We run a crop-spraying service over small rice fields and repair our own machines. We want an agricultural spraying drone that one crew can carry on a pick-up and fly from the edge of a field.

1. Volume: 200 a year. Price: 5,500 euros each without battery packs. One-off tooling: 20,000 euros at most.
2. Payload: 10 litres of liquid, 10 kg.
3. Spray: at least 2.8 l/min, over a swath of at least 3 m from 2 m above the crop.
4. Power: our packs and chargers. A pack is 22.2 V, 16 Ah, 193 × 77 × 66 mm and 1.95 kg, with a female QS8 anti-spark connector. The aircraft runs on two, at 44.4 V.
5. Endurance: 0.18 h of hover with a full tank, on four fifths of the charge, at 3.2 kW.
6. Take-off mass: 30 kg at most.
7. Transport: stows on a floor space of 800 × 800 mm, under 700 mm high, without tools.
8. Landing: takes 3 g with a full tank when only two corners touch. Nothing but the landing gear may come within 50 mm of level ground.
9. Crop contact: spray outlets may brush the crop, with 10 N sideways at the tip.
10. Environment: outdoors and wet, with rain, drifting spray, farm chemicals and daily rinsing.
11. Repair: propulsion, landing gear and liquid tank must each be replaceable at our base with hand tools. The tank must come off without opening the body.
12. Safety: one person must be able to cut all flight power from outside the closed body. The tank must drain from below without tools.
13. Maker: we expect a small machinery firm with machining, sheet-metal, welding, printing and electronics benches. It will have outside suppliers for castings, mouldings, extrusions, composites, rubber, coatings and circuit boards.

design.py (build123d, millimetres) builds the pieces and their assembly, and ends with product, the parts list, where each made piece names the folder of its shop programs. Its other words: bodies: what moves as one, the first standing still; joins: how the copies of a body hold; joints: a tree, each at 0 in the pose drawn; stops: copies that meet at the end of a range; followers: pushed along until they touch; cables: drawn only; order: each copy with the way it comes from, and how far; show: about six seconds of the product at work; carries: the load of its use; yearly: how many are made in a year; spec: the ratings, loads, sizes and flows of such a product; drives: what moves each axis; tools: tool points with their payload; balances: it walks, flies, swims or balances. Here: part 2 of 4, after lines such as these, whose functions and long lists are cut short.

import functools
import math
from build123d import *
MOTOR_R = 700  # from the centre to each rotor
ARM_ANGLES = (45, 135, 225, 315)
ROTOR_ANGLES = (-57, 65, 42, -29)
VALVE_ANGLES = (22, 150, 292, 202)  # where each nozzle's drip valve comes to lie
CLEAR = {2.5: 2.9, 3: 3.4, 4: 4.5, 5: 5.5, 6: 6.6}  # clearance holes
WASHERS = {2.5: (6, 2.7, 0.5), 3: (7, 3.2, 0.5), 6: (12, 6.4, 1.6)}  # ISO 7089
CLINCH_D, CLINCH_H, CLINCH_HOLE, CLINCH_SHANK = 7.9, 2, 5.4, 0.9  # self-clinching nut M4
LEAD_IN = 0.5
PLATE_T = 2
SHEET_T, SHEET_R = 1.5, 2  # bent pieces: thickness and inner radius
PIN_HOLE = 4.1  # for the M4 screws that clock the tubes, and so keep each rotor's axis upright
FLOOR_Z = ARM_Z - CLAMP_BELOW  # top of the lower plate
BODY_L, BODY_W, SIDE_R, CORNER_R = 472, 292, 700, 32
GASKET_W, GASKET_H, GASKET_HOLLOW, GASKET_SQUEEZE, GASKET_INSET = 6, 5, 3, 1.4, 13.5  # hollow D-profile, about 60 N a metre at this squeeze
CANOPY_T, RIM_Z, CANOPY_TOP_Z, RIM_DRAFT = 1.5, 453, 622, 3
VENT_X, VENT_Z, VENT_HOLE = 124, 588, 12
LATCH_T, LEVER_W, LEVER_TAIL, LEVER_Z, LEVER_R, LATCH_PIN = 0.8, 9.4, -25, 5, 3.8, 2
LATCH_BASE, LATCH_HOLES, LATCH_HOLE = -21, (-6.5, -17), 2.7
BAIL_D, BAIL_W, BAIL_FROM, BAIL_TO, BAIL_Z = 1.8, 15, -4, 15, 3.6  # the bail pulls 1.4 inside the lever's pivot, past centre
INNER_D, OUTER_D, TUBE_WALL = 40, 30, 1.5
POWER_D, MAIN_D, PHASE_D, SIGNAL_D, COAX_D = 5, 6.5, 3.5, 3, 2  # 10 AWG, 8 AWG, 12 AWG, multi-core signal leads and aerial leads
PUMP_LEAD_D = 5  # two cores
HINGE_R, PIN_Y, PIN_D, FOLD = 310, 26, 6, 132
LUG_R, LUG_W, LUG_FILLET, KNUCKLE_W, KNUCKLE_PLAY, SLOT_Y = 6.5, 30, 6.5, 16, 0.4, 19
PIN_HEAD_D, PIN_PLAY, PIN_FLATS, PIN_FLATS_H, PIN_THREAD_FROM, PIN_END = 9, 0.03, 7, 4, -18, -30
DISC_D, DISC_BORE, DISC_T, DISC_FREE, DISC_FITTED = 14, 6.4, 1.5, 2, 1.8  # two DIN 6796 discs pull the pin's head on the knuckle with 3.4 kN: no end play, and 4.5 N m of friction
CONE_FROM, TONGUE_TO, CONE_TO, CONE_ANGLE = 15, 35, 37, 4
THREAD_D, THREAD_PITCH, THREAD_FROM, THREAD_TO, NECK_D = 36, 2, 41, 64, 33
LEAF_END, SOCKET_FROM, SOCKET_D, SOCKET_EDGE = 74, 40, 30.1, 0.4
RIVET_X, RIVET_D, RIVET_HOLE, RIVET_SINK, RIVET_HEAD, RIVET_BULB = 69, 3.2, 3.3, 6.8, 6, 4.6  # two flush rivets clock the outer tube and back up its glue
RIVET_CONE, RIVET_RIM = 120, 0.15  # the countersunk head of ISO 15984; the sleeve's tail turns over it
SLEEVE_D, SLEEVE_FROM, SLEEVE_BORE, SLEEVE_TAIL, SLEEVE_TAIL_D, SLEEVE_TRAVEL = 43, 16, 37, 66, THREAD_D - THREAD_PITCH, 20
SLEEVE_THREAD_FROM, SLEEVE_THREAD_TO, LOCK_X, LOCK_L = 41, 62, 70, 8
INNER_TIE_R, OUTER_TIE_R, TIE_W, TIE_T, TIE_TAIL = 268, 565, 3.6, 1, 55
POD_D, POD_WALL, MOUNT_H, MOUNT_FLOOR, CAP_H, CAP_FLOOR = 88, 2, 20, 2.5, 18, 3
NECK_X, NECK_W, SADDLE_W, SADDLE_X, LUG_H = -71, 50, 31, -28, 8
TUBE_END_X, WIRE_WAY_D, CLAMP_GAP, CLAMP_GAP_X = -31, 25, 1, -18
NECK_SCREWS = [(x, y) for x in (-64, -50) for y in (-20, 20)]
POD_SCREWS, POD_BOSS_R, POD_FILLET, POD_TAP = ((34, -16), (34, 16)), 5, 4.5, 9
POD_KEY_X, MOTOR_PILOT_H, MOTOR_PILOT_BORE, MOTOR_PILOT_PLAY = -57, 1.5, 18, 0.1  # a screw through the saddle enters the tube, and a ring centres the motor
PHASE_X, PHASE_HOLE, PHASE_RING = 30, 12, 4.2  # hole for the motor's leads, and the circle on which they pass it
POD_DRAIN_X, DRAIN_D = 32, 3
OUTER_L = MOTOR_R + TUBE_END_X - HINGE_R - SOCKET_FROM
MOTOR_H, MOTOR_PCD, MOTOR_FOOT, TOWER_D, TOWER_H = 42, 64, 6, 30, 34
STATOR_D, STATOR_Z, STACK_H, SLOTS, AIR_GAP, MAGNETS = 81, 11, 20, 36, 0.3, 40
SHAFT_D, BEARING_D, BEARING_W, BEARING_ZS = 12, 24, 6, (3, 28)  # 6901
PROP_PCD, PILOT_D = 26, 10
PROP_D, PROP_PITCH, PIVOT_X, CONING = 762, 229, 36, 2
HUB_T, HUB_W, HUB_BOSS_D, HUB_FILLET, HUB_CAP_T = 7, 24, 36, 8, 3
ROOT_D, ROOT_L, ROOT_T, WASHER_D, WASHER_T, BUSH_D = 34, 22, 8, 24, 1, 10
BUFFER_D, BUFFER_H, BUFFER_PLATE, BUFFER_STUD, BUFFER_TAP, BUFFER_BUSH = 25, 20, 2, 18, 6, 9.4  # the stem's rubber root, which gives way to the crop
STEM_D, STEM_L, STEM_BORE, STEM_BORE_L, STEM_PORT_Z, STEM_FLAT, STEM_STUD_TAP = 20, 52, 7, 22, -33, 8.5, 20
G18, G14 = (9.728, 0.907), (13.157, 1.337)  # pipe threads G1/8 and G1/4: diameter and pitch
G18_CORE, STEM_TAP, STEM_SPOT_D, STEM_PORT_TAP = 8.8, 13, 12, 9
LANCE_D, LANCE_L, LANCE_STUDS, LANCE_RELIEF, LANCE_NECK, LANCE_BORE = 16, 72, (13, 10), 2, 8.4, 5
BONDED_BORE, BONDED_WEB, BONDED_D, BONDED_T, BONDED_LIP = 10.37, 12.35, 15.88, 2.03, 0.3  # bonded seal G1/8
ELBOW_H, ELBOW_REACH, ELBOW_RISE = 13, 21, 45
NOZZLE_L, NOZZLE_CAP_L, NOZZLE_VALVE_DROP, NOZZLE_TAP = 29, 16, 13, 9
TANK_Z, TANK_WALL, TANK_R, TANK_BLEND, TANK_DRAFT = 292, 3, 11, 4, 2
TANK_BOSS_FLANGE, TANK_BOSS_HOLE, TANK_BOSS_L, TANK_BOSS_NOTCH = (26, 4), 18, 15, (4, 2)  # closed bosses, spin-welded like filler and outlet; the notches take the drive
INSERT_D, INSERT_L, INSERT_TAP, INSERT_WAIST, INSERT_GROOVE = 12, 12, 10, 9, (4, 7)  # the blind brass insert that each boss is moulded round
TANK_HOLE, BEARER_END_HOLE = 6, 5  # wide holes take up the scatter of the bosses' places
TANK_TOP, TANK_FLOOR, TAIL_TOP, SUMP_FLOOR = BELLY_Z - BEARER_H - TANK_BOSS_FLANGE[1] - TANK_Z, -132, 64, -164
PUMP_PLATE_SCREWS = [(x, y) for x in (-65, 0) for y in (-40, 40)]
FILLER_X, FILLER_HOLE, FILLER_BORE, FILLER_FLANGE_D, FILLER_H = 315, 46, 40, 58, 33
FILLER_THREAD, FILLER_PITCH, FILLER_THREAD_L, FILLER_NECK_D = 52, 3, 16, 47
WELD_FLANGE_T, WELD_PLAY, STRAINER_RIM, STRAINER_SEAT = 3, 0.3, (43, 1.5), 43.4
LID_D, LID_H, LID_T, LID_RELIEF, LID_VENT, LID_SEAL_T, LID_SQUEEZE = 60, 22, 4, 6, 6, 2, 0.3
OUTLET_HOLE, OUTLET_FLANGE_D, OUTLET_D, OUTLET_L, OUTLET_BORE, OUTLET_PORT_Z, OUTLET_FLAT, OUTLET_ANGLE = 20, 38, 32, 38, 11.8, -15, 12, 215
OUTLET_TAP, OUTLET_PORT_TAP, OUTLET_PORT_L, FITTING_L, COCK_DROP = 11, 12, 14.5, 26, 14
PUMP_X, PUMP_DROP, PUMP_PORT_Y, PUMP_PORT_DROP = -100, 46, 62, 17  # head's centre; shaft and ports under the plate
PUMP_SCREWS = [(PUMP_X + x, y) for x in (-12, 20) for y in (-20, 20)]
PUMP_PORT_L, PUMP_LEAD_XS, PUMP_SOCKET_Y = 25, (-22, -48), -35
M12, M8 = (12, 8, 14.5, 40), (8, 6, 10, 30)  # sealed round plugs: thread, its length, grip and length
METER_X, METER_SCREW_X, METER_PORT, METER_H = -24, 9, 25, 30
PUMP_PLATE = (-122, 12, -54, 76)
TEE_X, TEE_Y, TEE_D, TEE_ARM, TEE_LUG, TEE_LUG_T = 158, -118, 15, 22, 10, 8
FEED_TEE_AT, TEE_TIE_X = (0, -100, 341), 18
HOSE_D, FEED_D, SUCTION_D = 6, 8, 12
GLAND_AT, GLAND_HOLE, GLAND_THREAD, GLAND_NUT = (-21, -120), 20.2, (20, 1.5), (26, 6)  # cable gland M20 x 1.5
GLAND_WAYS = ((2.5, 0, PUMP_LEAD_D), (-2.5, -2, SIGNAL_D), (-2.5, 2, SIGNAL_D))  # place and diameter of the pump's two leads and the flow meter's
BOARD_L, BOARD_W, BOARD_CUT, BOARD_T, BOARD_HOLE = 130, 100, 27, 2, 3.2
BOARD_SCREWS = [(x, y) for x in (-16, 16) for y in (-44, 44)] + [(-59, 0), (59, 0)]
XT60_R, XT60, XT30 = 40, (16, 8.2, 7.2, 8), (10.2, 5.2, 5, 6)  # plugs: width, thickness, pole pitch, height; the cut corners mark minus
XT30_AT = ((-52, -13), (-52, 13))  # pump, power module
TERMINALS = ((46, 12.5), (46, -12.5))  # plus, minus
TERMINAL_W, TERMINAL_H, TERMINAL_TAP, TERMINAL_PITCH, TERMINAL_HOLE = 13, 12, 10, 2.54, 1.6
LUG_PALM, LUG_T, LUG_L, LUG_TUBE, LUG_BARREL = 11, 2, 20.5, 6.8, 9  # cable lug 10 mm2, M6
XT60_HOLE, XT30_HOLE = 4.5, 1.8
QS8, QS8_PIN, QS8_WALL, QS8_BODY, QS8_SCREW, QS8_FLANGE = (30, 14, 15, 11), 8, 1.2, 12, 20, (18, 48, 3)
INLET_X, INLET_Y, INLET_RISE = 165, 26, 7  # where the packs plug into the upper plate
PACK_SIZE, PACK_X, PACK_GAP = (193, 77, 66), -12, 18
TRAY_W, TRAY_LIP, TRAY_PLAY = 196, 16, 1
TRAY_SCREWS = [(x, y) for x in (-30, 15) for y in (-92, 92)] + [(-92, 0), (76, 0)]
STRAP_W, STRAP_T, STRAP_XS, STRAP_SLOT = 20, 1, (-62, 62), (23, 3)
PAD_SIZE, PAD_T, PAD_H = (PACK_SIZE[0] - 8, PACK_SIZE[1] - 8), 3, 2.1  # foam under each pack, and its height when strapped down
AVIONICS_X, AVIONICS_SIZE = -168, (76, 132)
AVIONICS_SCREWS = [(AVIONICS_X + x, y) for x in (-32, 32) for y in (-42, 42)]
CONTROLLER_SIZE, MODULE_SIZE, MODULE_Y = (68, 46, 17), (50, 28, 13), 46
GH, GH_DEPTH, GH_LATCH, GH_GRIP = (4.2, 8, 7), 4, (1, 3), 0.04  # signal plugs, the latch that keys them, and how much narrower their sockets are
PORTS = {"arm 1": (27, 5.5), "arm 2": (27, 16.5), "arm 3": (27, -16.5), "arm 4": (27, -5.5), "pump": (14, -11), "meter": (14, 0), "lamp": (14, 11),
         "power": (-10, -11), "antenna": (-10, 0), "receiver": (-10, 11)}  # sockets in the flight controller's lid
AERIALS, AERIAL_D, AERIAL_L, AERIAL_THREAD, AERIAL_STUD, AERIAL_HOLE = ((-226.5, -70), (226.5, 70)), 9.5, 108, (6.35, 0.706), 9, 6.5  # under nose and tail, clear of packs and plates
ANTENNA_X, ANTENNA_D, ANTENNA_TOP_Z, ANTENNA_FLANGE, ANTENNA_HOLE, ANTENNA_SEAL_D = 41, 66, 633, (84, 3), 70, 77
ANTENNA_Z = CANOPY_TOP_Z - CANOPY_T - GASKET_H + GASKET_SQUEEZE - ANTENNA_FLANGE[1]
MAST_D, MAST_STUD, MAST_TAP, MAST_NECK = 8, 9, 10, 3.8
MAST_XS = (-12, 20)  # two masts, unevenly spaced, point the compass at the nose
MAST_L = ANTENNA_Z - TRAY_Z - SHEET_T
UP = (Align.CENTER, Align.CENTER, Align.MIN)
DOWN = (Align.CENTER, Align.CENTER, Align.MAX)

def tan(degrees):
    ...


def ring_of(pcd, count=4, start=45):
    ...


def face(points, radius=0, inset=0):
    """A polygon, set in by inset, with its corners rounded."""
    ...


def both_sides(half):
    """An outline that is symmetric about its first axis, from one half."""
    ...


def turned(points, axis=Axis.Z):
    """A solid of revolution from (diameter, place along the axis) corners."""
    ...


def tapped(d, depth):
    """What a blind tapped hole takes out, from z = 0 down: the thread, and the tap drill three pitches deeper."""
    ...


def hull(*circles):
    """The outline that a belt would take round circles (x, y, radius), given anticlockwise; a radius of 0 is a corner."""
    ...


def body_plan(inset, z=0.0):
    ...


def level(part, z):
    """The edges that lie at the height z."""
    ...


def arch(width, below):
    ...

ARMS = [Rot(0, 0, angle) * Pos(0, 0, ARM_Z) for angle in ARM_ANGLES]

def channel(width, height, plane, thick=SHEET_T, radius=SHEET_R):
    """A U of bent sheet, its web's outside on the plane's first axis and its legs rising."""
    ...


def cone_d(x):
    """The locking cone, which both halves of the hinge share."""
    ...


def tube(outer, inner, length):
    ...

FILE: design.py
def make_hinge_pin():
    """Its head stands on the knuckle; the flats hold it while the nut is tightened."""
    shank, head, seat, top = PIN_D - PIN_PLAY, PIN_HEAD_D - PIN_PLAY, KNUCKLE_W / 2, LUG_W / 2 + PIN_FLATS_H
    with BuildPart() as pin:
        add(turned([(0, PIN_END), (shank - 1.5, PIN_END), (shank, PIN_END + 0.75), (shank, seat), (head, seat), (head, top - LEAD_IN), (head - 2 * LEAD_IN, top), (0, top)]))
        with Locations(*[(side * (PIN_FLATS + PIN_HEAD_D) / 2, 0, LUG_W / 2) for side in (-1, 1)]):
            Box(PIN_HEAD_D, PIN_HEAD_D, PIN_FLATS_H, align=UP, mode=Mode.SUBTRACT)
    return pin.part


def make_outer_tube():
    with BuildPart() as arm:
        add(tube(OUTER_D, OUTER_D - 2 * TUBE_WALL, OUTER_L))
        with Locations(Location((RIVET_X - SOCKET_FROM, 0, 0), (90, 0, 0))):
            Hole(RIVET_HOLE / 2)
        with Locations((OUTER_L + POD_KEY_X - TUBE_END_X, 0, 0)):
            Cylinder(PIN_HOLE / 2, OUTER_D, align=UP, mode=Mode.SUBTRACT)
    return arm.part


SLEEVE_CONE_TO = CONE_FROM + (INNER_D - SLEEVE_BORE) / 2 / tan(CONE_ANGLE)


def make_lock_sleeve():
    with BuildPart() as sleeve:
        add(turned([(cone_d(SLEEVE_FROM), SLEEVE_FROM), (SLEEVE_D - 2 * LEAD_IN, SLEEVE_FROM), (SLEEVE_D, SLEEVE_FROM + LEAD_IN), (SLEEVE_D, LEAF_END - 1), (SLEEVE_D - 2, LEAF_END),
                    (SLEEVE_TAIL_D, LEAF_END), (SLEEVE_TAIL_D, SLEEVE_TAIL), (SLEEVE_BORE, SLEEVE_TAIL), (SLEEVE_BORE, SLEEVE_THREAD_TO), (THREAD_D, SLEEVE_THREAD_TO),
                    (THREAD_D, SLEEVE_THREAD_FROM), (SLEEVE_BORE, SLEEVE_THREAD_FROM), (SLEEVE_BORE, SLEEVE_CONE_TO)], Axis.X))
        with Locations((LOCK_X, 0, 0)):
            Cylinder(4 / 2, SLEEVE_D, align=UP, mode=Mode.SUBTRACT)  # M4
    return sleeve.part


def pod_outline(width):
    """The round pod with its neck toward the arm."""
    with BuildSketch() as flat:
        Circle(POD_D / 2)
        Rectangle(-NECK_X, width, align=(Align.MAX, Align.CENTER))
        fillet(flat.vertices().filter_by(lambda v: NECK_X + 1 < v.X < 0), POD_FILLET)
        if width > SADDLE_W:
            fillet(flat.vertices().group_by(Axis.X)[0], POD_FILLET)
    return flat.sketch


def pod_room():
    with BuildSketch() as flat:
        Circle(POD_D / 2 - POD_WALL)
        with Locations((SADDLE_X, 0)):
            Rectangle(POD_D, POD_D, align=(Align.MAX, Align.CENTER), mode=Mode.SUBTRACT)
        with Locations(*POD_SCREWS):
            Circle(POD_BOSS_R, mode=Mode.SUBTRACT)
        fillet(flat.vertices().filter_by(lambda v: abs(v.Y) > 1 and math.hypot(v.X, v.Y) > POD_D / 2 - POD_WALL - 0.01), POD_FILLET)
    return flat.sketch


def pod_half(way, height, floor):
    """The upper (way = 1) or lower half of a motor mount, which clamp the arm's tube between them."""
    with BuildPart() as half:
        extrude(pod_outline(NECK_W), LUG_H, dir=(0, 0, way))
        extrude(pod_outline(SADDLE_W), height, dir=(0, 0, way))
        extrude(pod_room(), height - floor, dir=(0, 0, way), mode=Mode.SUBTRACT)
        add(turned([(0, NECK_X), (OUTER_D, NECK_X), (OUTER_D, TUBE_END_X), (WIRE_WAY_D, TUBE_END_X), (WIRE_WAY_D, SADDLE_X + 1), (0, SADDLE_X + 1)], Axis.X), mode=Mode.SUBTRACT)
    return half.part


def make_motor_mount():
    pilot = BEARING_D - MOTOR_PILOT_PLAY
    with BuildPart() as mount:
        add(pod_half(1, MOUNT_H, MOUNT_FLOOR))
        with Locations((0, 0, MOUNT_H)):
            add(turned([(MOTOR_PILOT_BORE, 0), (pilot, 0), (pilot, MOTOR_PILOT_H - LEAD_IN), (pilot - 2 * LEAD_IN, MOTOR_PILOT_H), (MOTOR_PILOT_BORE, MOTOR_PILOT_H)]))
        with Locations(*NECK_SCREWS, (POD_KEY_X, 0)):
            Hole(4 / 2)  # M4
        with Locations(*ring_of(MOTOR_PCD)):
            Hole(CLEAR[4] / 2)
        with Locations(*[Location((x, y, 0), (180, 0, 0)) for x, y in POD_SCREWS]):
            add(tapped(4, POD_TAP), mode=Mode.SUBTRACT)
        with Locations((PHASE_X, 0)):
            Hole(PHASE_HOLE / 2)
    return mount.part


def make_mount_cap():
    with BuildPart() as cap:
        add(pod_half(-1, CAP_H, CAP_FLOOR))
        with Locations((CLAMP_GAP_X, 0, 0)):  # the gap that lets the screws squeeze the tube
            Box(POD_D, POD_D, CLAMP_GAP, align=(Align.MAX, Align.CENTER, Align.MAX), mode=Mode.SUBTRACT)
        with Locations(*NECK_SCREWS, *POD_SCREWS):
            Hole(CLEAR[4] / 2)
        Hole(CLEAR[6] / 2)
        with Locations((POD_DRAIN_X, 0)):
            Hole(DRAIN_D / 2)
    return cap.part


def make_stem_root():
    """M6 above for the rubber's stud, G1/8 below, and the hose's port at the side."""
    end = -STEM_L
    with BuildPart() as root:
        add(turned([(0, 0), (STEM_D, 0), (STEM_D, end + 1), (STEM_D - 2, end), (G18[0], end), (G18[0], end + STEM_TAP), (G18_CORE, end + STEM_TAP), (G18_CORE, end + STEM_TAP + 2),
                    (STEM_BORE, end + STEM_TAP + 2), (STEM_BORE, end + STEM_BORE_L), (0, end + STEM_BORE_L)]))
        add(tapped(6, STEM_STUD_TAP), mode=Mode.SUBTRACT)
        with Locations(Location((0, STEM_FLAT, STEM_PORT_Z), (-90, 0, 0))):
            Cylinder(STEM_SPOT_D / 2, 5, align=UP, mode=Mode.SUBTRACT)
            Cylinder(6 / 2, STEM_PORT_TAP, align=DOWN, mode=Mode.SUBTRACT)  # M6
    return root.part


def make_stem_tube():
    """G1/8 at both ends."""
    top, foot = ([(LANCE_BORE, stud), (LANCE_NECK, stud), (G18[0], stud - (G18[0] - LANCE_NECK) / 2), (G18[0], LANCE_RELIEF), (LANCE_NECK, LANCE_RELIEF), (LANCE_NECK, 0), (LANCE_D, 0)]
                 for stud in LANCE_STUDS)
    return turned([*top, *((d, -LANCE_L - z) for d, z in reversed(foot))])


# ---------------------------------------------------------------- tank fittings


def make_filler_neck():
    spigot, top, rim = FILLER_HOLE - WELD_PLAY, FILLER_H, STRAINER_SEAT
    return turned([(FILLER_BORE, -TANK_WALL), (spigot, -TANK_WALL), (spigot, 0), (FILLER_FLANGE_D, 0), (FILLER_FLANGE_D, WELD_FLANGE_T), (FILLER_NECK_D, WELD_FLANGE_T),
                   (FILLER_NECK_D, top - FILLER_THREAD_L), (FILLER_THREAD, top - FILLER_THREAD_L), (FILLER_THREAD, top - 1), (FILLER_THREAD - 2, top), (rim, top),
                   (rim, top - STRAINER_RIM[1]), (FILLER_BORE, top - STRAINER_RIM[1])])


def make_filler_cap():
    room = LID_H - LID_T
    return turned([(FILLER_THREAD, 0), (LID_D - 2, 0), (LID_D, 1), (LID_D, LID_H - 2), (LID_D - 4, LID_H), (LID_VENT, LID_H), (LID_VENT, room), (FILLER_THREAD + 1, room),
                   (FILLER_THREAD + 1, room - LID_RELIEF), (FILLER_THREAD, room - LID_RELIEF)])


def make_ring(outer, inner, thick):
    with BuildPart() as ring:
        with BuildSketch():
            Circle(outer / 2)
            Circle(inner / 2, mode=Mode.SUBTRACT)
        extrude(amount=thick)
    return ring.part


def make_cap_seal():
    return make_ring(FILLER_THREAD + 0.6, FILLER_BORE, LID_SEAL_T)


def make_sump_outlet():
    """G1/4 below for the drain cock, and at the side for the suction hose."""
    spigot, end = OUTLET_HOLE - WELD_PLAY, -OUTLET_L
    with BuildPart() as outlet:
        add(turned([(OUTLET_BORE, TANK_WALL), (spigot, TANK_WALL), (spigot, 0), (OUTLET_FLANGE_D, 0), (OUTLET_FLANGE_D, -WELD_FLANGE_T), (OUTLET_D, -WELD_FLANGE_T),
                    (OUTLET_D, end + 1), (OUTLET_D - 2, end), (G14[0], end), (G14[0], end + OUTLET_TAP), (OUTLET_BORE, end + OUTLET_TAP)]))
        with Locations((OUTLET_FLAT, 0, -WELD_FLANGE_T)):
            Box(OUTLET_D, OUTLET_D, OUTLET_L, align=(Align.MIN, Align.CENTER, Align.MAX), mode=Mode.SUBTRACT)
        with Locations(Location((OUTLET_FLAT, 0, OUTLET_PORT_Z), (0, 90, 0))):
            Cylinder(G14[0] / 2, OUTLET_PORT_TAP, align=DOWN, mode=Mode.SUBTRACT)
            Cylinder(OUTLET_BORE / 2, OUTLET_PORT_L, align=DOWN, mode=Mode.SUBTRACT)
    return outlet.part


METER_SCREWS = [(METER_X + x, PUMP_PORT_Y) for x in (-METER_SCREW_X, METER_SCREW_X)]


def make_pump_plate():
    x0, x1, y0, y1 = PUMP_PLATE
    step = PUMP_PLATE_SCREWS[0][0] - 12
    with BuildPart() as plate:
        with BuildSketch():
            add(face([(x0, -28), (step, y0), (x1, y0), (x1, y1), (METER_X - 22, y1), (x0, 28)], radius=6))
            with Locations(((step + x1) / 2, 0)):
                RectangleRounded(50, 50, 8, mode=Mode.SUBTRACT)
            for d, spots in ((TANK_HOLE, PUMP_PLATE_SCREWS), (CLEAR[4], PUMP_SCREWS), (CLEAR[3], METER_SCREWS)):
                with Locations(*spots):
                    Circle(d / 2, mode=Mode.SUBTRACT)
        extrude(amount=PLATE_T)
    return plate.part


# ---------------------------------------------------------------- battery tray, avionics and board

PACK_YS = [side * (PACK_GAP + PACK_SIZE[1]) / 2 for side in (-1, 1)]
TRAY_L = PACK_SIZE[0] + 2 * (TRAY_PLAY + SHEET_R + SHEET_T)


def tray_openings():
    """Strap slots, lightening slots and screw holes, about the tray's middle."""
    with BuildSketch() as flat:
        with Locations(*[(x, y + side * (PACK_SIZE[1] + STRAP_T) / 2) for x in STRAP_XS for y in PACK_YS for side in (-1, 1)]):
            RectangleRounded(*STRAP_SLOT, 1)
        with Locations(*[(0, y) for y in PACK_YS]), GridLocations(28, 1, 6, 1):
            SlotOverall(58, 20, rotation=90)
        with Locations(*[(x - PACK_X, y) for x, y in TRAY_SCREWS]):
            Circle(CLEAR[3] / 2)
        with Locations(*[(ANTENNA_X + x - PACK_X, 0) for x in MAST_XS]):
            Circle(CLEAR[4] / 2)
    return flat.sketch


def make_battery_tray():
    with BuildPart() as tray:
        extrude(channel(TRAY_L, TRAY_LIP, Plane.XZ), TRAY_W / 2, both=True)
        extrude(tray_openings(), SHEET_T, mode=Mode.SUBTRACT)
    return tray.part


def make_pack_pad():
    with BuildPart() as pad:
        with BuildSketch():
            RectangleRounded(*PAD_SIZE, 6)
        extrude(amount=PAD_T)
    return pad.part


def make_avionics_plate():
    with BuildPart() as plate:
        with BuildSketch():
            RectangleRounded(*AVIONICS_SIZE, 6)
            with Locations(*[(x - AVIONICS_X, y) for x, y in AVIONICS_SCREWS]):
                Circle(CLEAR[3] / 2, mode=Mode.SUBTRACT)
        extrude(amount=SHEET_T)
    return plate.part


def make_antenna_mast():
    """An M5 stud above, M4 below."""
    tip = MAST_L + MAST_STUD
    with BuildPart() as mast:
        add(turned([(0, 0), (MAST_D, 0), (MAST_D, MAST_L), (MAST_NECK, MAST_L), (MAST_NECK, MAST_L + 2), (5, MAST_L + 2), (5, tip - (5 - MAST_NECK) / 2), (MAST_NECK, tip), (0, tip)]))
        with Locations(Rotation(180, 0, 0)):
            add(tapped(4, MAST_TAP), mode=Mode.SUBTRACT)
    return mast.part


BOARD_OUTLINE = both_sides([(BOARD_L / 2, BOARD_W / 2 - BOARD_CUT), (BOARD_L / 2 - BOARD_CUT, BOARD_W / 2), (BOARD_CUT - BOARD_L / 2, BOARD_W / 2), (-BOARD_L / 2, BOARD_W / 2 - BOARD_CUT)])
TERMINAL_PINS = [(i * TERMINAL_PITCH, j * TERMINAL_PITCH) for i in range(-2, 3) for j in range(-2, 3)]


def make_distribution_board():
    with BuildPart() as board:
        extrude(face(BOARD_OUTLINE), BOARD_T)
        with Locations(*BOARD_SCREWS):
            Hole(BOARD_HOLE / 2)
        with Locations(*TERMINALS), Locations(*TERMINAL_PINS):
            Hole(TERMINAL_HOLE / 2)
        with PolarLocations(XT60_R, len(ARMS), ARM_ANGLES[0]), GridLocations(1, XT60[2], 1, 2):
            Hole(XT60_HOLE / 2)
        with Locations(*XT30_AT), GridLocations(1, XT30[2], 1, 2):
            Hole(XT30_HOLE / 2)
    return board.part


# ---------------------------------------------------------------- bought parts


@functools.cache
def make_button_screw(d, length):
    """ISO 7380."""
    head, high, key = {2.5: (4.7, 1.4, 1.5), 3: (5.7, 1.65, 2), 4: (7.6, 2.2, 2.5), 5: (9.5, 2.75, 3), 6: (10.5, 3.3, 4)}[d]
    with BuildPart() as screw:
        with BuildSketch(Plane.XZ):
            with BuildLine():
                Polyline((0.2 * head, high), (0, high), (0, -length), (0.38 * d, -length), (d / 2, 0.12 * d - length), (d / 2, 0), (head / 2, 0), (head / 2, 0.15 * high))
                RadiusArc((head / 2, 0.15 * high), (0.2 * head, high), -0.65 * head)
            make_face()
        revolve(axis=Axis.Z)
        with BuildSketch(Plane.XY.offset(high)):
            RegularPolygon(key / 2, 6, major_radius=False)
        extrude(amount=-0.6 * high, mode=Mode.SUBTRACT)
    return screw.part


@functools.cache
def make_lock_nut(d):
    """ISO 10511."""
    flats, hexagon, high = {2.5: (5, 2, 2.75), 3: (5.5, 2.4, 4), 4: (7, 3.2, 5), 6: (10, 5.2, 7)}[d]
    with BuildPart() as nut:
        with BuildSketch():
            RegularPolygon(flats / 2, 6, major_radius=False)
        extrude(amount=hexagon)
        add(turned([(0, hexagon), (0.94 * flats, hexagon), (0.8 * flats, high), (0, high)]))
        Hole(d / 2)
    return nut.part


def make_standoff(d, flats, length, depth):
    with BuildPart() as standoff:
        with BuildSketch():
            RegularPolygon(flats / 2, 6, major_radius=False)
        extrude(amount=length)
        with Locations((0, 0, 0), (0, 0, length - depth)):
            Cylinder(d / 2, depth, align=UP, mode=Mode.SUBTRACT)
    return standoff.part


def make_tapping_screw():
    """2.9 x 6.5, pan head."""
    with BuildPart() as screw:
        add(turned([(0, -6.5), (0.6, -6.5), (2.9, -4.2), (2.9, 0), (5.5, 0), (5.5, 1.4), (3.6, 2.4), (0, 2.4)]))
        with Locations((0, 0, 2.4)), PolarLocations(0, 2, angular_range=180):
            Box(2.8, 0.6, 3, mode=Mode.SUBTRACT)
    return screw.part


def make_clinch_nut():
    return turned([(4, -CLINCH_SHANK), (CLINCH_HOLE, -CLINCH_SHANK), (CLINCH_HOLE, 0), (CLINCH_D, 0), (CLINCH_D, CLINCH_H), (4, CLINCH_H)])


def insert_form():
    top, foot = INSERT_GROOVE
    return turned([(0, 0), (INSERT_D, 0), (INSERT_D, -top), (INSERT_WAIST, -top), (INSERT_WAIST, -foot), (INSERT_D, -foot), (INSERT_D, -INSERT_L), (0, -INSERT_L)])


def make_insert():
    with BuildPart() as insert:
        add(insert_form())
        Cylinder(5 / 2, INSERT_TAP, align=DOWN, mode=Mode.SUBTRACT)  # M5
    return insert.part


def make_tank_boss():
    """Its face lies at z = 0, flush with its insert's."""
    (flange, thick), spigot, (notch, deep) = TANK_BOSS_FLANGE, TANK_BOSS_HOLE - WELD_PLAY, TANK_BOSS_NOTCH
    with BuildPart() as boss:
        add(turned([(0, 0), (flange, 0), (flange, -thick), (spigot, -thick), (spigot, 1 - TANK_BOSS_L), (spigot - 2, -TANK_BOSS_L), (0, -TANK_BOSS_L)]))
        add(insert_form(), mode=Mode.SUBTRACT)
        with PolarLocations(flange / 2, 2):
            Box(2 * notch, notch, deep, align=DOWN, mode=Mode.SUBTRACT)
    return boss.part


def make_disc_spring():
    """As fitted; its inner edge stands on z = 0."""
    return turned([(DISC_BORE, 0), (DISC_D, DISC_FITTED - DISC_T), (DISC_D, DISC_FITTED), (DISC_BORE, DISC_T)])


def make_tube_rivet():
    """As set, flush in the neck whose crest lies on z = 0."""
    seat, throat = ((d - RIVET_SINK) / 2 / tan(RIVET_CONE / 2) for d in (RIVET_HEAD, RIVET_D))
    back = (OUTER_D - NECK_D) / 2 - TUBE_WALL - 0.2
    return turned([(0, seat + RIVET_RIM), (RIVET_HEAD, seat + RIVET_RIM), (RIVET_HEAD, seat), (RIVET_D, throat), (RIVET_D, back), (RIVET_BULB, back - 0.4), (RIVET_BULB, back - 1.6),
                   (RIVET_D, back - 2.8), (0, back - 2.8)])


def d_seal(outline, start):
    """A hollow D-profile at its free height, stuck down along an outline that crosses the x axis at start."""
    with BuildPart() as seal:
        with BuildSketch(Plane.XZ):
            with Locations((start, GASKET_H - GASKET_W / 2)):
                Circle(GASKET_W / 2)
                Rectangle(GASKET_W, GASKET_W, align=(Align.CENTER, Align.MAX))
            Rectangle(4 * start, 2 * GASKET_H, align=(Align.CENTER, Align.MAX), mode=Mode.SUBTRACT)
            with Locations((start, GASKET_H / 2)):
                Circle(GASKET_HOLLOW / 2, mode=Mode.SUBTRACT)
        sweep(path=outline)
    return seal.part


def make_canopy_gasket():
    return d_seal(body_plan(GASKET_INSET).wire(), BODY_L / 2 - GASKET_INSET)


def make_antenna_seal():
    return d_seal(Wire.make_circle(ANTENNA_SEAL_D / 2), ANTENNA_SEAL_D / 2)


def make_latch_base():
    wide, ear = LEVER_W - 2 * LATCH_T - 0.3, LEVER_R - LATCH_T - 0.3
    with BuildPart() as base:
        with BuildSketch(Plane.XZ):
            with Locations((0, LEVER_Z)):
                add(arch(2 * ear, LEVER_Z))
        extrude(amount=wide / 2, both=True)
        Box(3 * ear, wide - 2 * LATCH_T, 3 * LEVER_Z, align=UP, mode=Mode.SUBTRACT)
        with Locations(((ear + LATCH_BASE) / 2, 0, 0)):
            Box(ear - LATCH_BASE, wide, LATCH_T, align=UP)
        with Locations(*[(x, 0) for x in LATCH_HOLES]):
            Hole(LATCH_HOLE / 2)
        with Locations(Location((0, 0, LEVER_Z), (90, 0, 0))):
            Cylinder(LATCH_PIN / 2, LEVER_W + 1.4)  # the rivet
    return base.part


def make_latch_lever():
    top, t = LEVER_Z + LEVER_R, LATCH_T
    with BuildPart() as lever:
        extrude(Plane.XZ * hull((0, LEVER_Z, LEVER_R), (0.72 * LEVER_TAIL, top - t, t), (BAIL_FROM, BAIL_Z, BAIL_D / 2 + t)), LEVER_W / 2, both=True)
        with Locations((0, 0, top - t), (-LEVER_TAIL * 2, 0, top + t)):
            Box(-4 * LEVER_TAIL, LEVER_W - 2 * t, 2 * top, align=DOWN, mode=Mode.SUBTRACT)
        tab = [(0.7 * LEVER_TAIL, top - t), (0.85 * LEVER_TAIL, top - t), (LEVER_TAIL, top + t), (LEVER_TAIL, top + 2 * t), (0.85 * LEVER_TAIL, top), (0.7 * LEVER_TAIL, top)]
        extrude(Plane.XZ * face(tab), LEVER_W / 2, both=True)
        for x, z, d in ((0, LEVER_Z, LATCH_PIN), (BAIL_FROM, BAIL_Z, BAIL_D)):
            with Locations(Location((x, 0, z), (90, 0, 0))):
                Cylinder(d / 2 + 0.05, 2 * LEVER_W, mode=Mode.SUBTRACT)
    return lever.part


def make_latch_bail():
    y, back, end, inside = (BAIL_W - BAIL_D) / 2, BAIL_FROM - BAIL_D / 2, BAIL_TO - BAIL_D / 2, LEVER_W / 2 - LATCH_T
    with BuildPart() as bail:
        with BuildLine() as path:
            FilletPolyline((back, -y, BAIL_Z), (end, -y, BAIL_Z), (end, y, BAIL_Z), (back, y, BAIL_Z), radius=1.3 * BAIL_D)
        with BuildSketch(Plane((back, -y, BAIL_Z), z_dir=(1, 0, 0))):
            Circle(BAIL_D / 2)
        sweep(path=path.wire())
        with Locations(*[Location((BAIL_FROM, side * (y + inside) / 2, BAIL_Z), (90, 0, 0)) for side in (-1, 1)]):
            Cylinder(BAIL_D / 2 - 0.02, y - inside)  # the ends turn in, through the lever's flanges
    return bail.part

def make_thumb_screw():
    with BuildPart() as screw:
        add(turned([(0, -LOCK_L), (3.2, -LOCK_L), (4, 0.4 - LOCK_L), (4, 0), (15.2, 0), (16, 0.4), (16, 3.1), (15.2, 3.5), (0, 3.5)]))
        with PolarLocations(8.2, 20):
            Cylinder(0.6, 8, mode=Mode.SUBTRACT)
    return screw.part


def make_o_ring(bore, cord):
    with BuildPart() as ring:
        Torus((bore + cord) / 2, cord / 2)
    return ring.part


def make_bonded_lip():
    crest, web = (BONDED_BORE + BONDED_WEB) / 2, BONDED_WEB - 0.02
    lower = [(BONDED_BORE, 0.6), (crest - 0.5, -BONDED_LIP), (crest, -BONDED_LIP), (web, 0)]
    return turned([*lower, *((d, BONDED_T - z) for d, z in reversed(lower))])


def make_buffer_foot():
    tip = -BUFFER_STUD
    return turned([(0, tip), (4.6, tip), (6, tip + 0.7), (6, 0), (BUFFER_D - 0.6, 0), (BUFFER_D - 0.6, BUFFER_PLATE), (0, BUFFER_PLATE)])


def make_buffer_rubber():
    top, bush = BUFFER_H - BUFFER_PLATE, BUFFER_H - BUFFER_TAP - 1
    return turned([(0, BUFFER_PLATE), (BUFFER_D, BUFFER_PLATE), (BUFFER_D, top), (BUFFER_BUSH, top), (BUFFER_BUSH, bush), (0, bush)])


def make_buffer_head():
    under, floor = BUFFER_H - BUFFER_PLATE, BUFFER_H - BUFFER_TAP
    return turned([(0, floor - 1), (BUFFER_BUSH, floor - 1), (BUFFER_BUSH, under), (BUFFER_D - 0.6, under), (BUFFER_D - 0.6, BUFFER_H), (6, BUFFER_H), (6, floor), (0, floor)])


def make_motor_base():
    low, high = BEARING_ZS[0] + BEARING_W, BEARING_ZS[1]
    with BuildPart() as base:
        add(turned([(BEARING_D, 0), (POD_D - 5, 0), (POD_D - 2, 1.5), (POD_D - 2, MOTOR_FOOT), (TOWER_D, MOTOR_FOOT), (TOWER_D, TOWER_H), (BEARING_D, TOWER_H), (BEARING_D, high),
                    (BEARING_D - 3, high), (BEARING_D - 3, low), (BEARING_D, low)]))
        with BuildSketch():
            with PolarLocations(29, 4):
                RectangleRounded(20, 24, 6)
        extrude(amount=MOTOR_FOOT, mode=Mode.SUBTRACT)
        with Locations(*ring_of(MOTOR_PCD)):
            Hole(4 / 2)  # M4
    return base.part


def make_motor_winding():
    top = STATOR_Z + STACK_H
    with BuildPart() as stator:
        add(turned([(TOWER_D, STATOR_Z), (56, STATOR_Z), (58, STATOR_Z - 3), (STATOR_D - 5, STATOR_Z - 3), (STATOR_D - 3, STATOR_Z), (STATOR_D, STATOR_Z),
                    (STATOR_D, top), (STATOR_D - 3, top), (STATOR_D - 5, top + 3), (58, top + 3), (56, top), (TOWER_D, top)]))
        with BuildSketch():
            with PolarLocations(STATOR_D / 2 - 5.5, SLOTS, 5):
                Rectangle(13, 1.2)
            with PolarLocations(21, 6):
                Circle(4.5)
        extrude(amount=MOTOR_H, mode=Mode.SUBTRACT)
    return stator.part


def make_motor_bell():
    ring, roof, groove = POD_D - 2.4, TOWER_H + 2, BEARING_ZS[0]
    with BuildPart() as bell:
        add(turned([(0, 0.6), (SHAFT_D, 0.6), (SHAFT_D, groove - 1.1), (SHAFT_D - 0.5, groove - 1.1), (SHAFT_D - 0.5, groove), (SHAFT_D, groove), (SHAFT_D, TOWER_H), (SHAFT_D + 3, TOWER_H),
                    (SHAFT_D + 3, roof), (ring, roof), (ring, MOTOR_FOOT + 1), (POD_D, MOTOR_FOOT + 1), (POD_D, MOTOR_H - 4), (POD_D - 4, MOTOR_H - 2), (HUB_BOSS_D + 4, MOTOR_H - 2),
                    (HUB_BOSS_D + 2, MOTOR_H), (PILOT_D - 0.04, MOTOR_H), (PILOT_D - 0.04, MOTOR_H + 3), (0, MOTOR_H + 3)]))
        with BuildSketch(Plane.XY.offset(STATOR_Z)):
            with PolarLocations(STATOR_D / 2 + AIR_GAP, MAGNETS):
                Rectangle(2.3, 5, align=(Align.MIN, Align.CENTER))
        extrude(amount=STACK_H)
        with BuildSketch(Plane.XY.offset(roof)):
            with PolarLocations(31, 8):
                RectangleRounded(15, 13, 4)
            with Locations(*ring_of(PROP_PCD)):
                Circle(4 / 2)  # M4
        extrude(amount=MOTOR_H, mode=Mode.SUBTRACT)
    return bell.part


def make_motor_bearing():
    with BuildPart() as bearing:
        add(make_ring(BEARING_D, BEARING_D - 3.6, BEARING_W))
        add(make_ring(SHAFT_D + 3.6, SHAFT_D + 0.04, BEARING_W))
        with Locations((0, 0, BEARING_W / 2)), PolarLocations((BEARING_D + SHAFT_D) / 4, 9, 20):
            Sphere(1.6)
    return bearing.part


def make_motor_circlip():
    with BuildPart() as ring:
        add(make_ring(SHAFT_D + 3, SHAFT_D - 0.5, 1))
        Box(SHAFT_D, 3, 3, align=(Align.MIN, Align.CENTER, Align.CENTER), mode=Mode.SUBTRACT)
    return ring.part


def make_case(size, radius=3, edge=1):
    """A cased module that stands on z = 0."""
    with BuildPart() as case:
        with BuildSketch():
            RectangleRounded(size[0], size[1], radius)
        extrude(amount=size[2])
        fillet(level(case.part, size[2]), edge)
    return case.part


def make_battery_pack():
    with BuildPart() as pack:
        Box(*PACK_SIZE, align=UP)
        fillet(pack.edges(), 3)
    return pack.part


def make_battery_strap():
    wide, high = PACK_SIZE[1], PACK_SIZE[2] + PAD_H + SHEET_T
    with BuildPart() as strap:
        with BuildSketch(Plane.YZ):
            with Locations((0, high / 2)):
                RectangleRounded(wide + 2 * STRAP_T, high + 2 * STRAP_T, 2 * STRAP_T)
                RectangleRounded(wide, high, STRAP_T, mode=Mode.SUBTRACT)
        extrude(amount=STRAP_W / 2, both=True)
    return strap.part


def keyed_outline(size, inset=0.0):
    """A two-pole plug, its poles along y; the cut corners, at -y, key it and mark minus."""
    with BuildSketch() as flat:
        Rectangle(size[1] - 2 * inset, size[0] - 2 * inset)
        chamfer(flat.vertices().group_by(Axis.Y)[0], size[1] / 4 - inset / 2)
        fillet(flat.vertices().group_by(Axis.Y)[-1], 1)
    return flat.sketch


def make_socket(size):
    """An Amass XT socket."""
    _, thick, pitch, high = size
    with BuildPart() as socket:
        extrude(keyed_outline(size), high)
        with Locations(*[(0, y, high) for y in (-pitch / 2, pitch / 2)]):
            Hole(thick / 5, high - 1.5)
    return socket.part


def make_plug(size):
    with BuildPart() as plug:
        add(make_socket((*size[:3], 1.5 * size[3])))
        with Locations(*[(0, y, 0) for y in (-size[2] / 2, size[2] / 2)]):
            Cylinder(size[1] / 5, 1.5 * size[3], align=UP)
            Cylinder(size[1] / 5, size[3] - 2, align=DOWN)
    return plug.part


def qs8_flange(z):
    with BuildPart() as flange:
        with BuildSketch(Plane.XY.offset(z)):
            RectangleRounded(*QS8_FLANGE[:2], 4)
            add(keyed_outline(QS8, QS8_WALL / 2), mode=Mode.SUBTRACT)
            with Locations((0, -QS8_SCREW), (0, QS8_SCREW)):
                Circle(CLEAR[3] / 2, mode=Mode.SUBTRACT)
        extrude(amount=QS8_FLANGE[2])
    return flange.part


def make_battery_socket():
    """The female half, which is the live one: its contacts lie deep in a nose that points down from z = 0."""
    with BuildPart() as socket:
        extrude(keyed_outline(QS8), QS8_BODY)
        extrude(keyed_outline(QS8, QS8_WALL), -QS8[3])
        with GridLocations(1, QS8[2], 1, 2):
            Cylinder(QS8_PIN / 2, QS8[3], align=DOWN, mode=Mode.SUBTRACT)
    return socket.part


def qs8_plug():
    """The male half: its pins stand inside a shroud whose rim lies on z = 0."""
    with BuildPart() as plug:
        extrude(keyed_outline(QS8), -QS8[3] - QS8_BODY)
        extrude(keyed_outline(QS8, QS8_WALL), -QS8[3], mode=Mode.SUBTRACT)
        with Locations((0, 0, -QS8[3])), GridLocations(1, QS8[2], 1, 2):
            Cylinder(QS8_PIN / 2, QS8[3] - 1, align=UP)
    return plug.part


def make_battery_plug():
    with BuildPart() as plug:
        add(qs8_plug())
        add(qs8_flange(-INLET_RISE - PLATE_T - QS8_FLANGE[2]))
    return plug.part


def make_key_socket():
    with BuildPart() as socket:
        add(make_battery_socket())
        add(qs8_flange(PLATE_T))
    return socket.part


def make_arming_key():
    """A plug whose poles are bridged inside its grip."""
    with BuildPart() as key:
        add(qs8_plug())
        with BuildSketch(Plane.YZ):
            with Locations((0, -QS8[3] - QS8_BODY - 6)):
                RectangleRounded(QS8[0] - 8, 24, 5)
                with Locations((0, -4)):
                    Circle(4, mode=Mode.SUBTRACT)
        extrude(amount=3, both=True)
    return key.part


def make_board_terminal():
    with BuildPart() as terminal:
        Box(TERMINAL_W, TERMINAL_W, TERMINAL_H, align=UP)
        with Locations((0, 0, TERMINAL_H)):
            Hole(6 / 2, TERMINAL_TAP)  # M6
    return terminal.part


def make_cable_lug():
    with BuildPart() as lug:
        with BuildSketch(Rot(0, 0, 90) * Plane.XY):
            add(arch(LUG_PALM, LUG_PALM / 2))
            Circle(WASHERS[6][1] / 2, mode=Mode.SUBTRACT)
        extrude(amount=LUG_T)
        for x, wide, high in ((LUG_PALM / 2, LUG_PALM, LUG_T), (LUG_L - LUG_BARREL, LUG_TUBE, LUG_TUBE), (LUG_L, LUG_TUBE, LUG_TUBE)):
            with BuildSketch(Plane.YZ.offset(x)):
                RectangleRounded(wide, high, 0.45 * high, align=(Align.CENTER, Align.MIN))
        loft(ruled=True)
        with Locations(Location((LUG_L, 0, LUG_TUBE / 2), (0, 90, 0))):
            Cylinder(2.4, LUG_BARREL, align=DOWN, mode=Mode.SUBTRACT)
    return lug.part


def make_signal_plug(narrower=0.0):
    """JST GH; z = 0 is the socket's mouth."""
    with BuildPart() as plug:
        with Locations((0, 0, -GH_DEPTH)):
            Box(GH[0], GH[1] - narrower, GH[2], align=UP)
            with Locations((-(GH[0] + GH_LATCH[0]) / 2, 0, 0)):
                Box(*GH_LATCH, GH[2] - 1, align=UP)
    return plug.part


def make_flight_controller():
    socket = make_signal_plug(GH_GRIP)
    with BuildPart() as controller:
        add(make_case(CONTROLLER_SIZE))
        with Locations(*[(x, y, CONTROLLER_SIZE[2]) for x, y in PORTS.values()]):
            add(socket, mode=Mode.SUBTRACT)
    return controller.part


def make_round_plug(size, lead_d):
    """Moulded on its lead, and keyed inside; the thread points to -z."""
    d, reach, grip, length = size
    with BuildPart() as plug:
        add(turned([(0, -reach), (d - 1, -reach), (d, 0.5 - reach), (d, 0), (grip, 0), (grip, 0.3 * length), (grip - 1.5, 0.3 * length), (grip - 1.5, 0.75 * length), (0.55 * grip, 0.8 * length),
                    (0.5 * grip, length), (0, length)]))
        with PolarLocations(grip / 2 + 0.2, 12):
            Cylinder(0.6, 0.3 * length, align=UP, mode=Mode.SUBTRACT)
        Hole(lead_d / 2)
    return plug.part


def make_aerial():
    """A dipole with its bulkhead stud, which points up from z = 0."""
    d = AERIAL_THREAD[0]
    return turned([(0, AERIAL_STUD), (d - 1, AERIAL_STUD), (d, AERIAL_STUD - 0.5), (d, 0), (AERIAL_D, 0), (AERIAL_D, -30), (AERIAL_D - 2, 2 - AERIAL_L), (AERIAL_D - 5, -AERIAL_L), (0, -AERIAL_L)])


def make_antenna():
    flange, thick = ANTENNA_FLANGE
    high = ANTENNA_TOP_Z - ANTENNA_Z
    with BuildPart() as puck:
        add(turned([(0, 0), (flange, 0), (flange, thick), (ANTENNA_D, thick), (ANTENNA_D, high - 4), (ANTENNA_D - 30, high), (0, high)]))
        fillet(level(puck.part, high - 4), 6)
        with Locations(*[(x, 0) for x in MAST_XS]):
            Cylinder(5 / 2, MAST_STUD + 1, align=UP, mode=Mode.SUBTRACT)  # M5
    return puck.part


def make_vent():
    return turned([(4, -CANOPY_T - 3), (VENT_HOLE - 1, -CANOPY_T - 3), (VENT_HOLE + 1, -CANOPY_T - 0.2), (VENT_HOLE - 0.1, -CANOPY_T - 0.2), (VENT_HOLE - 0.1, 0), (19, 0), (19, 5), (15, 7), (0, 7), (0, 4), (4, 4)])


def make_breather():
    """Its flange lies on z = 0, and its bill hangs in the tank."""
    return turned([(2, 1), (LID_VENT + 4, 1), (LID_VENT + 4, 0), (LID_VENT, 0), (LID_VENT, -LID_T), (LID_VENT + 1.2, -LID_T), (LID_VENT - 1, -LID_T - 2.5), (3, -11), (0, -11), (0, -10), (2, -10)])


def make_gland():
    """Body and dome nut, tightened; the entry thread points to -z."""
    d = GLAND_THREAD[0]
    with BuildPart() as gland:
        add(turned([(0, -8), (d - 1.4, -8), (d, -7.3), (d, 0), (24, 0), (24, 20), (21, 25), (15, 27), (0, 27)]))
        for z, high in ((1, 5.5), (7.5, 10)):
            with BuildSketch(Plane.XY.offset(z)):
                RegularPolygon(12.5, 6, major_radius=False)
            extrude(amount=high)
        with Locations((0, 0, 6.5)):
            Cylinder(6.9, 20, align=DOWN, mode=Mode.SUBTRACT)
        for x, y, lead_d in GLAND_WAYS:
            with Locations((x, y)):
                Hole(lead_d / 2 + 0.1)
    return gland.part


def make_panel_nut(d, flats, high):
    with BuildPart() as nut:
        with BuildSketch():
            RegularPolygon(flats / 2, 6, major_radius=False)
            Circle(d / 2, mode=Mode.SUBTRACT)
        extrude(amount=high)
    return nut.part


def make_grommet(hole, panel):
    with BuildPart() as grommet:
        add(turned([(hole - 4, -2), (hole + 2, -2), (hole + 2, 0), (hole, 0), (hole, panel), (hole + 3, panel), (hole + 3, panel + 2), (hole - 4, panel + 2)]))
        fillet(level(grommet.part, -2) + level(grommet.part, panel + 2), 0.8)
    return grommet.part


def make_cable_tie(d, tail=0):
    """Round an arm's tube of that diameter and the hose under it; the head lies on top, or below if the tail is left on."""
    drop = (d + HOSE_D) / 2 + 0.2
    with BuildPart() as tie:
        with BuildSketch(Plane.YZ):
            add(hull((0, 0, d / 2 + TIE_T), (0, -drop, HOSE_D / 2 + 0.2 + TIE_T)))
            add(hull((0, 0, d / 2), (0, -drop, HOSE_D / 2 + 0.2)), mode=Mode.SUBTRACT)
        extrude(amount=TIE_W / 2, both=True)
        with Locations(Location((0, 0, -drop - HOSE_D / 2 - 0.2 - TIE_T / 2), (180, 0, 0)) if tail else Pos(0, 0, d / 2 + TIE_T / 2)):
            Box(TIE_W + 2, 6, 4, align=UP)
            if tail:
                Box(TIE_W, TIE_T, tail, align=UP)
    return tie.part


def make_tee_tie():
    """Round the feed tee, which hangs on it, and up through the lower plate."""
    r, top = TEE_D / 2, FLOOR_Z - FEED_TEE_AT[2] - TIE_T
    with BuildPart() as tie:
        with BuildSketch(Plane.YZ):
            for more, mode in ((TIE_T, Mode.ADD), (0, Mode.SUBTRACT)):
                add(hull((0, 0, r + more), (r - TIE_T, top, TIE_T + more), (TIE_T - r, top, TIE_T + more)), mode=mode)
        extrude(amount=TIE_W / 2, both=True)
        with Locations((0, 0, top + 1.5 * TIE_T)):
            Box(TIE_W + 2, 6, 4, align=UP)
    return tie.part


def make_hose_tee(run, branch):
    """A push-in tee: the run lies along y, the branch points to -x."""
    with BuildPart() as tee:
        Cylinder(TEE_D / 2, 2 * TEE_ARM, rotation=(90, 0, 0))
        with Locations(Rotation(0, -90, 0)):
            Cylinder(TEE_D / 2 - 0.3, TEE_ARM, align=UP)
        with BuildSketch(Plane.XY.offset(TEE_D / 2 - TEE_LUG_T)):
            with Locations((-TEE_LUG + 2, 0)):
                RectangleRounded(12, 2 * TEE_LUG + 8, 3.9)
        extrude(amount=TEE_LUG_T)
        with Locations((-TEE_LUG, -TEE_LUG, 0), (-TEE_LUG, TEE_LUG, 0)):
            Hole(CLEAR[3] / 2)
        with Locations(*[(-TEE_LUG, y, TEE_D / 2 - TEE_LUG_T) for y in (-TEE_LUG, TEE_LUG)]):
            Cylinder(3.2, TEE_D, align=DOWN, mode=Mode.SUBTRACT)
        Cylinder(run / 2 + 0.1, 2 * TEE_ARM, rotation=(90, 0, 0), mode=Mode.SUBTRACT)
        with Locations(Rotation(0, -90, 0)):
            Cylinder(branch / 2 + 0.05, TEE_ARM, align=UP, mode=Mode.SUBTRACT)
    return tee.part


def make_hose_elbow():
    """A push-in elbow, M6 to 6 mm tube: the thread points to -z, the tube goes in from +x."""
    with BuildPart() as elbow:
        with BuildSketch():
            RegularPolygon(5, 6, major_radius=False)
        extrude(amount=4)
        add(turned([(0, -5), (5, -5), (6, -4.5), (6, 4), (11.5, 4), (11.5, ELBOW_H), (0, ELBOW_H)]))
        with Locations((0, 0, ELBOW_H)):
            add(turned([(0, -6.4), (9, -6.4), (12.8, -4), (12.8, ELBOW_REACH - 2.5), (8, ELBOW_REACH - 2.5), (8, ELBOW_REACH - 1.4), (10, ELBOW_REACH - 1.4), (10, ELBOW_REACH), (0, ELBOW_REACH)], Axis.X))
            add(turned([(0, -2), (4, -2), (4, 4), (HOSE_D + 0.2, 4), (HOSE_D + 0.2, ELBOW_REACH), (0, ELBOW_REACH)], Axis.X), mode=Mode.SUBTRACT)
            Cylinder(1.5, ELBOW_H + 5, align=DOWN, mode=Mode.SUBTRACT)
    return elbow.part


def make_suction_fitting():
    """A push-in fitting, G1/4 to 12 mm tube."""
    with BuildPart() as fitting:
        with BuildSketch():
            RegularPolygon(10, 6, major_radius=False, rotation=30)
        extrude(amount=5.5)
        add(turned([(0, -7), (12, -7), (G14[0], -6.4), (G14[0], 5.5), (19.8, 5.5), (19.8, FITTING_L - 3), (14, FITTING_L - 3), (14, FITTING_L - 1.5), (17, FITTING_L - 1.5), (17, FITTING_L), (0, FITTING_L)]))
        add(turned([(0, -7), (8.5, -7), (8.5, 3), (SUCTION_D + 0.2, 3), (SUCTION_D + 0.2, FITTING_L), (0, FITTING_L)]), mode=Mode.SUBTRACT)
    return fitting.part


def make_drain_cock():
    """A plastic ball valve; its G1/4 thread points up from z = 0, and its stem to -y."""
    with BuildPart() as cock:
        add(turned([(8, 9), (12, 9), (G14[0], 8.4), (G14[0], 0), (21, 0), (21, -22), (13, -24), (11, -30), (8, -30)]))
        with Locations(Location((0, 0, -COCK_DROP), (90, 0, 0))):
            Cylinder(5.5, 14, align=UP)
            Sphere(6.15, mode=Mode.SUBTRACT)
            Cylinder(2.6, 14, align=UP, mode=Mode.SUBTRACT)
        Cylinder(4, 80, mode=Mode.SUBTRACT)
    return cock.part


def make_drain_lever():
    """Ball, stem and lever, shut; the origin is the ball's centre. The lever is cut short to stay clear of the ground when open."""
    with BuildPart() as lever:
        Sphere(6)
        with Locations(Rotation(90, 0, 0)):
            Cylinder(2.5, 15, align=UP)
        Cylinder(4, 20, rotation=(0, 90, 0), mode=Mode.SUBTRACT)
        extrude(Plane.XZ.offset(14.3) * hull((0, 0, 5.5), (-15, 0, 4)), 4, dir=(0, -1, 0))
    return lever.part


def make_strainer():
    rim, thick = STRAINER_RIM
    with BuildPart() as basket:
        add(turned([(0, -55), (32, -55), (FILLER_BORE - 1, 0), (rim, 0), (rim, thick), (FILLER_BORE - 3, thick), (30, -54), (0, -54)]))
        with Locations((0, 0, -29)), PolarLocations(17, 8):
            Box(10, 6, 40, mode=Mode.SUBTRACT)  # windows, which hold the mesh
    return basket.part


def make_nozzle_body():
    """With its drip valve toward +x; G1/8 on top."""
    with BuildPart() as body:
        add(turned([(0, 0), (18, 0), (20, -1), (20, -22), (16, -24), (16, -NOZZLE_L - 10), (0, -NOZZLE_L - 10)]))
        with Locations((0, 0, -NOZZLE_VALVE_DROP)):
            add(turned([(0, 0), (16, 0), (16, 15), (25, 15), (25, 27), (20, 30), (0, 30)], Axis.X))
            with Locations(Location((22, 0, 0), (0, 90, 0))), PolarLocations(13, 10):
                Cylinder(1.6, 16, mode=Mode.SUBTRACT)
        add(turned([(0, 0), (G18[0], 0), (G18[0], -NOZZLE_TAP), (4, -NOZZLE_TAP), (4, -22), (11, -22), (11, -NOZZLE_L - 10), (0, -NOZZLE_L - 10)]), mode=Mode.SUBTRACT)
    return body.part


def make_nozzle_cap():
    with BuildPart() as cap:
        add(turned([(0, 0), (24, 0), (26, -2), (26, 2 - NOZZLE_CAP_L), (22, -NOZZLE_CAP_L), (0, -NOZZLE_CAP_L)]))
        with BuildSketch(Plane.YZ):
            with Locations((0, -NOZZLE_CAP_L / 2 - 1)):
                RectangleRounded(40, 11, 4)
        extrude(amount=2, both=True)
        add(turned([(0, 0), (16.1, 0), (16.1, -13), (11, -13), (11, -NOZZLE_CAP_L), (0, -NOZZLE_CAP_L)]), mode=Mode.SUBTRACT)
    return cap.part


def make_nozzle_filter():
    with BuildPart() as gauze:
        add(turned([(8, 0), (15.5, 0), (15.5, 1), (10, 1), (10, 15), (0, 15), (0, 14), (8, 14)]))
        with Locations((0, 0, 7.5)):
            Box(12, 3, 10, mode=Mode.SUBTRACT)
            Box(3, 12, 10, mode=Mode.SUBTRACT)
    return gauze.part


def make_nozzle_tip():
    with BuildPart() as tip:
        add(turned([(5, 2), (15.5, 2), (15.5, 0), (10.8, 0), (10.8, -3), (7, -5), (1.2, -5), (1.2, -3), (5, -1)]))
        with Locations((0, 0, -5)):
            Box(1, 12, 2, mode=Mode.SUBTRACT)  # the slit that spreads the fan
    return tip.part


PUMP_SOCKETS = [Location((x - PUMP_X, PUMP_SOCKET_Y, -PUMP_DROP), (90, 0, 0)) for x in PUMP_LEAD_XS]


def make_pump_body():
    """Head, ports and motor can; the foot lies on z = 0, over the head's centre."""
    with BuildPart() as pump:
        with BuildSketch(Plane.YZ):
            RectangleRounded(54, 70, 5, align=(Align.CENTER, Align.MAX))
        extrude(amount=26, both=True)
        with Locations((0, 0, -PUMP_DROP)):
            add(turned([(0, 26), (50, 26), (50, 34), (64, 34), (64, 93), (56, 98), (0, 98)], Axis.X))
        with Locations((0, 0, -30)):
            add(turned([(0, -48), (26, -48), (30, -45), (30, -32), (44, -32), (44, -26), (0, -26)], Axis.X))  # diaphragm cover
        with Locations(*[Location((-26, y, z), (0, -90, 0)) for y in (-21, 21) for z in (-7, -63)]):
            Cylinder(3, 2.5, align=UP)  # screws on the head's end face
        with Locations(Location((-12, 27, -PUMP_DROP), (-90, 0, 0))):
            Cylinder(8, 12, align=UP)  # cap of the bypass valve, which opens from outlet to inlet at 3.5 bar
        with Locations(Location((0, 0, -PUMP_PORT_DROP), (90, 0, 0))):
            Cylinder(8, 2 * PUMP_PORT_Y)
        for side, hose in ((-1, SUCTION_D), (1, FEED_D)):
            with Locations((0, side * PUMP_PORT_Y, -PUMP_PORT_DROP)):
                add(turned([(0, -9.5), (15, -9.5), (19, -7.5), (19, PUMP_PORT_L), (0, PUMP_PORT_L)], Axis.X))
                add(turned([(0, -5), (hose + 0.2, -5), (hose + 0.2, PUMP_PORT_L), (0, PUMP_PORT_L)], Axis.X), mode=Mode.SUBTRACT)
        with Locations(Location((0, 0, -PUMP_PORT_DROP), (90, 0, 0))):
            Cylinder(3.5, 2 * PUMP_PORT_Y, mode=Mode.SUBTRACT)  # through the valves
        with Locations((0, 0, -PUMP_DROP)):  # crank case, bearings and stator bore
            add(turned([(0, -8), (26, -8), (26, 8), (8.06, 8), (8.06, 36), (35, 36), (35, 88), (8.06, 88), (8.06, 95), (0, 95)], Axis.X), mode=Mode.SUBTRACT)
        for at, (d, reach, grip, _), lead_d in zip(PUMP_SOCKETS, (M12, M8), (PUMP_LEAD_D, SIGNAL_D)):  # supply and signal
            with Locations(at):
                Cylinder(grip / 2 + 1, reach, align=DOWN)
                Cylinder(d / 2, reach, align=DOWN, mode=Mode.SUBTRACT)
                Cylinder(lead_d / 2, -PUMP_SOCKET_Y, align=DOWN, mode=Mode.SUBTRACT)  # the socket's wires to the driver
        with Locations(*[(x - PUMP_X, y, 0) for x, y in PUMP_SCREWS]):
            Cylinder(4 / 2, 8, align=DOWN, mode=Mode.SUBTRACT)  # M4
    return pump.part


def make_pump_rotor():
    with BuildPart() as rotor:
        add(turned([(0, 0), (8, 0), (8, 36.1), (12, 36.1), (12, 42), (34, 42), (34, 82), (12, 82), (12, 87.9), (8, 87.9), (8, 94), (0, 94)], Axis.X))
        with Locations(Location((0, 0, 1.5), (0, 90, 0))):
            Cylinder(9.5, 10)  # the eccentric that works the diaphragm
    return rotor.part


def make_flow_meter():
    with BuildPart() as meter:
        with BuildSketch():
            RectangleRounded(30, 24, 5)
        extrude(amount=-METER_H)
        with Locations(Location((0, 0, -PUMP_PORT_DROP), (0, 90, 0))):
            Cylinder(7.5, 2 * METER_PORT)
            Cylinder(FEED_D / 2 + 0.1, 2 * METER_PORT, mode=Mode.SUBTRACT)
        with Locations((-METER_SCREW_X, 0, 0), (METER_SCREW_X, 0, 0)):
            Cylinder(3 / 2, 6, align=DOWN, mode=Mode.SUBTRACT)  # M3
        with Locations((0, 0, -METER_H)):
            Cylinder(M8[0] / 2, M8[1], align=UP, mode=Mode.SUBTRACT)
    return meter.part


# ---------------------------------------------------------------- where each copy stands

FLIP = Rot(180, 0, 0)
HINGES = [arm * Pos(HINGE_R, 0, 0) for arm in ARMS]
PODS = [arm * Pos(MOTOR_R, 0, 0) for arm in ARMS]
MOTORS = [pod * Pos(0, 0, MOUNT_H) for pod in PODS]
BELLS = [Pos(motor.position) * Rot(0, 0, angle) for motor, angle in zip(MOTORS, ROTOR_ANGLES)]
HUBS = [bell * Pos(0, 0, MOTOR_H) for bell in BELLS]
PIVOTS = [hub * Rot(0, 0, turn) * Pos(PIVOT_X, 0, HUB_T) for hub in HUBS for turn in (0, 180)]
BLADES = [pivot * Pos(0, 0, WASHER_T + ROOT_T / 2) for pivot in PIVOTS]
STEMS = [pod * Pos(0, 0, -CAP_H - BUFFER_H) for pod in PODS]
ELBOWS = [stem * Pos(0, STEM_FLAT, STEM_PORT_Z) * Rot(-90, 0, 0) * Rot(0, 0, ELBOW_RISE - 180) for stem in STEMS]
LANCES = [stem * Pos(0, 0, -STEM_L - BONDED_T) for stem in STEMS]
NOZZLES = [Pos(lance.position) * Pos(0, 0, -LANCE_L - BONDED_T) * Rot(0, 0, angle) for lance, angle in zip(LANCES, VALVE_ANGLES)]
TANK = Pos(0, 0, TANK_Z)
FILLER = TANK * Pos(FILLER_X, 0, TAIL_TOP)
LID = FILLER * Pos(0, 0, FILLER_H + LID_SEAL_T - LID_SQUEEZE + LID_T - LID_H)
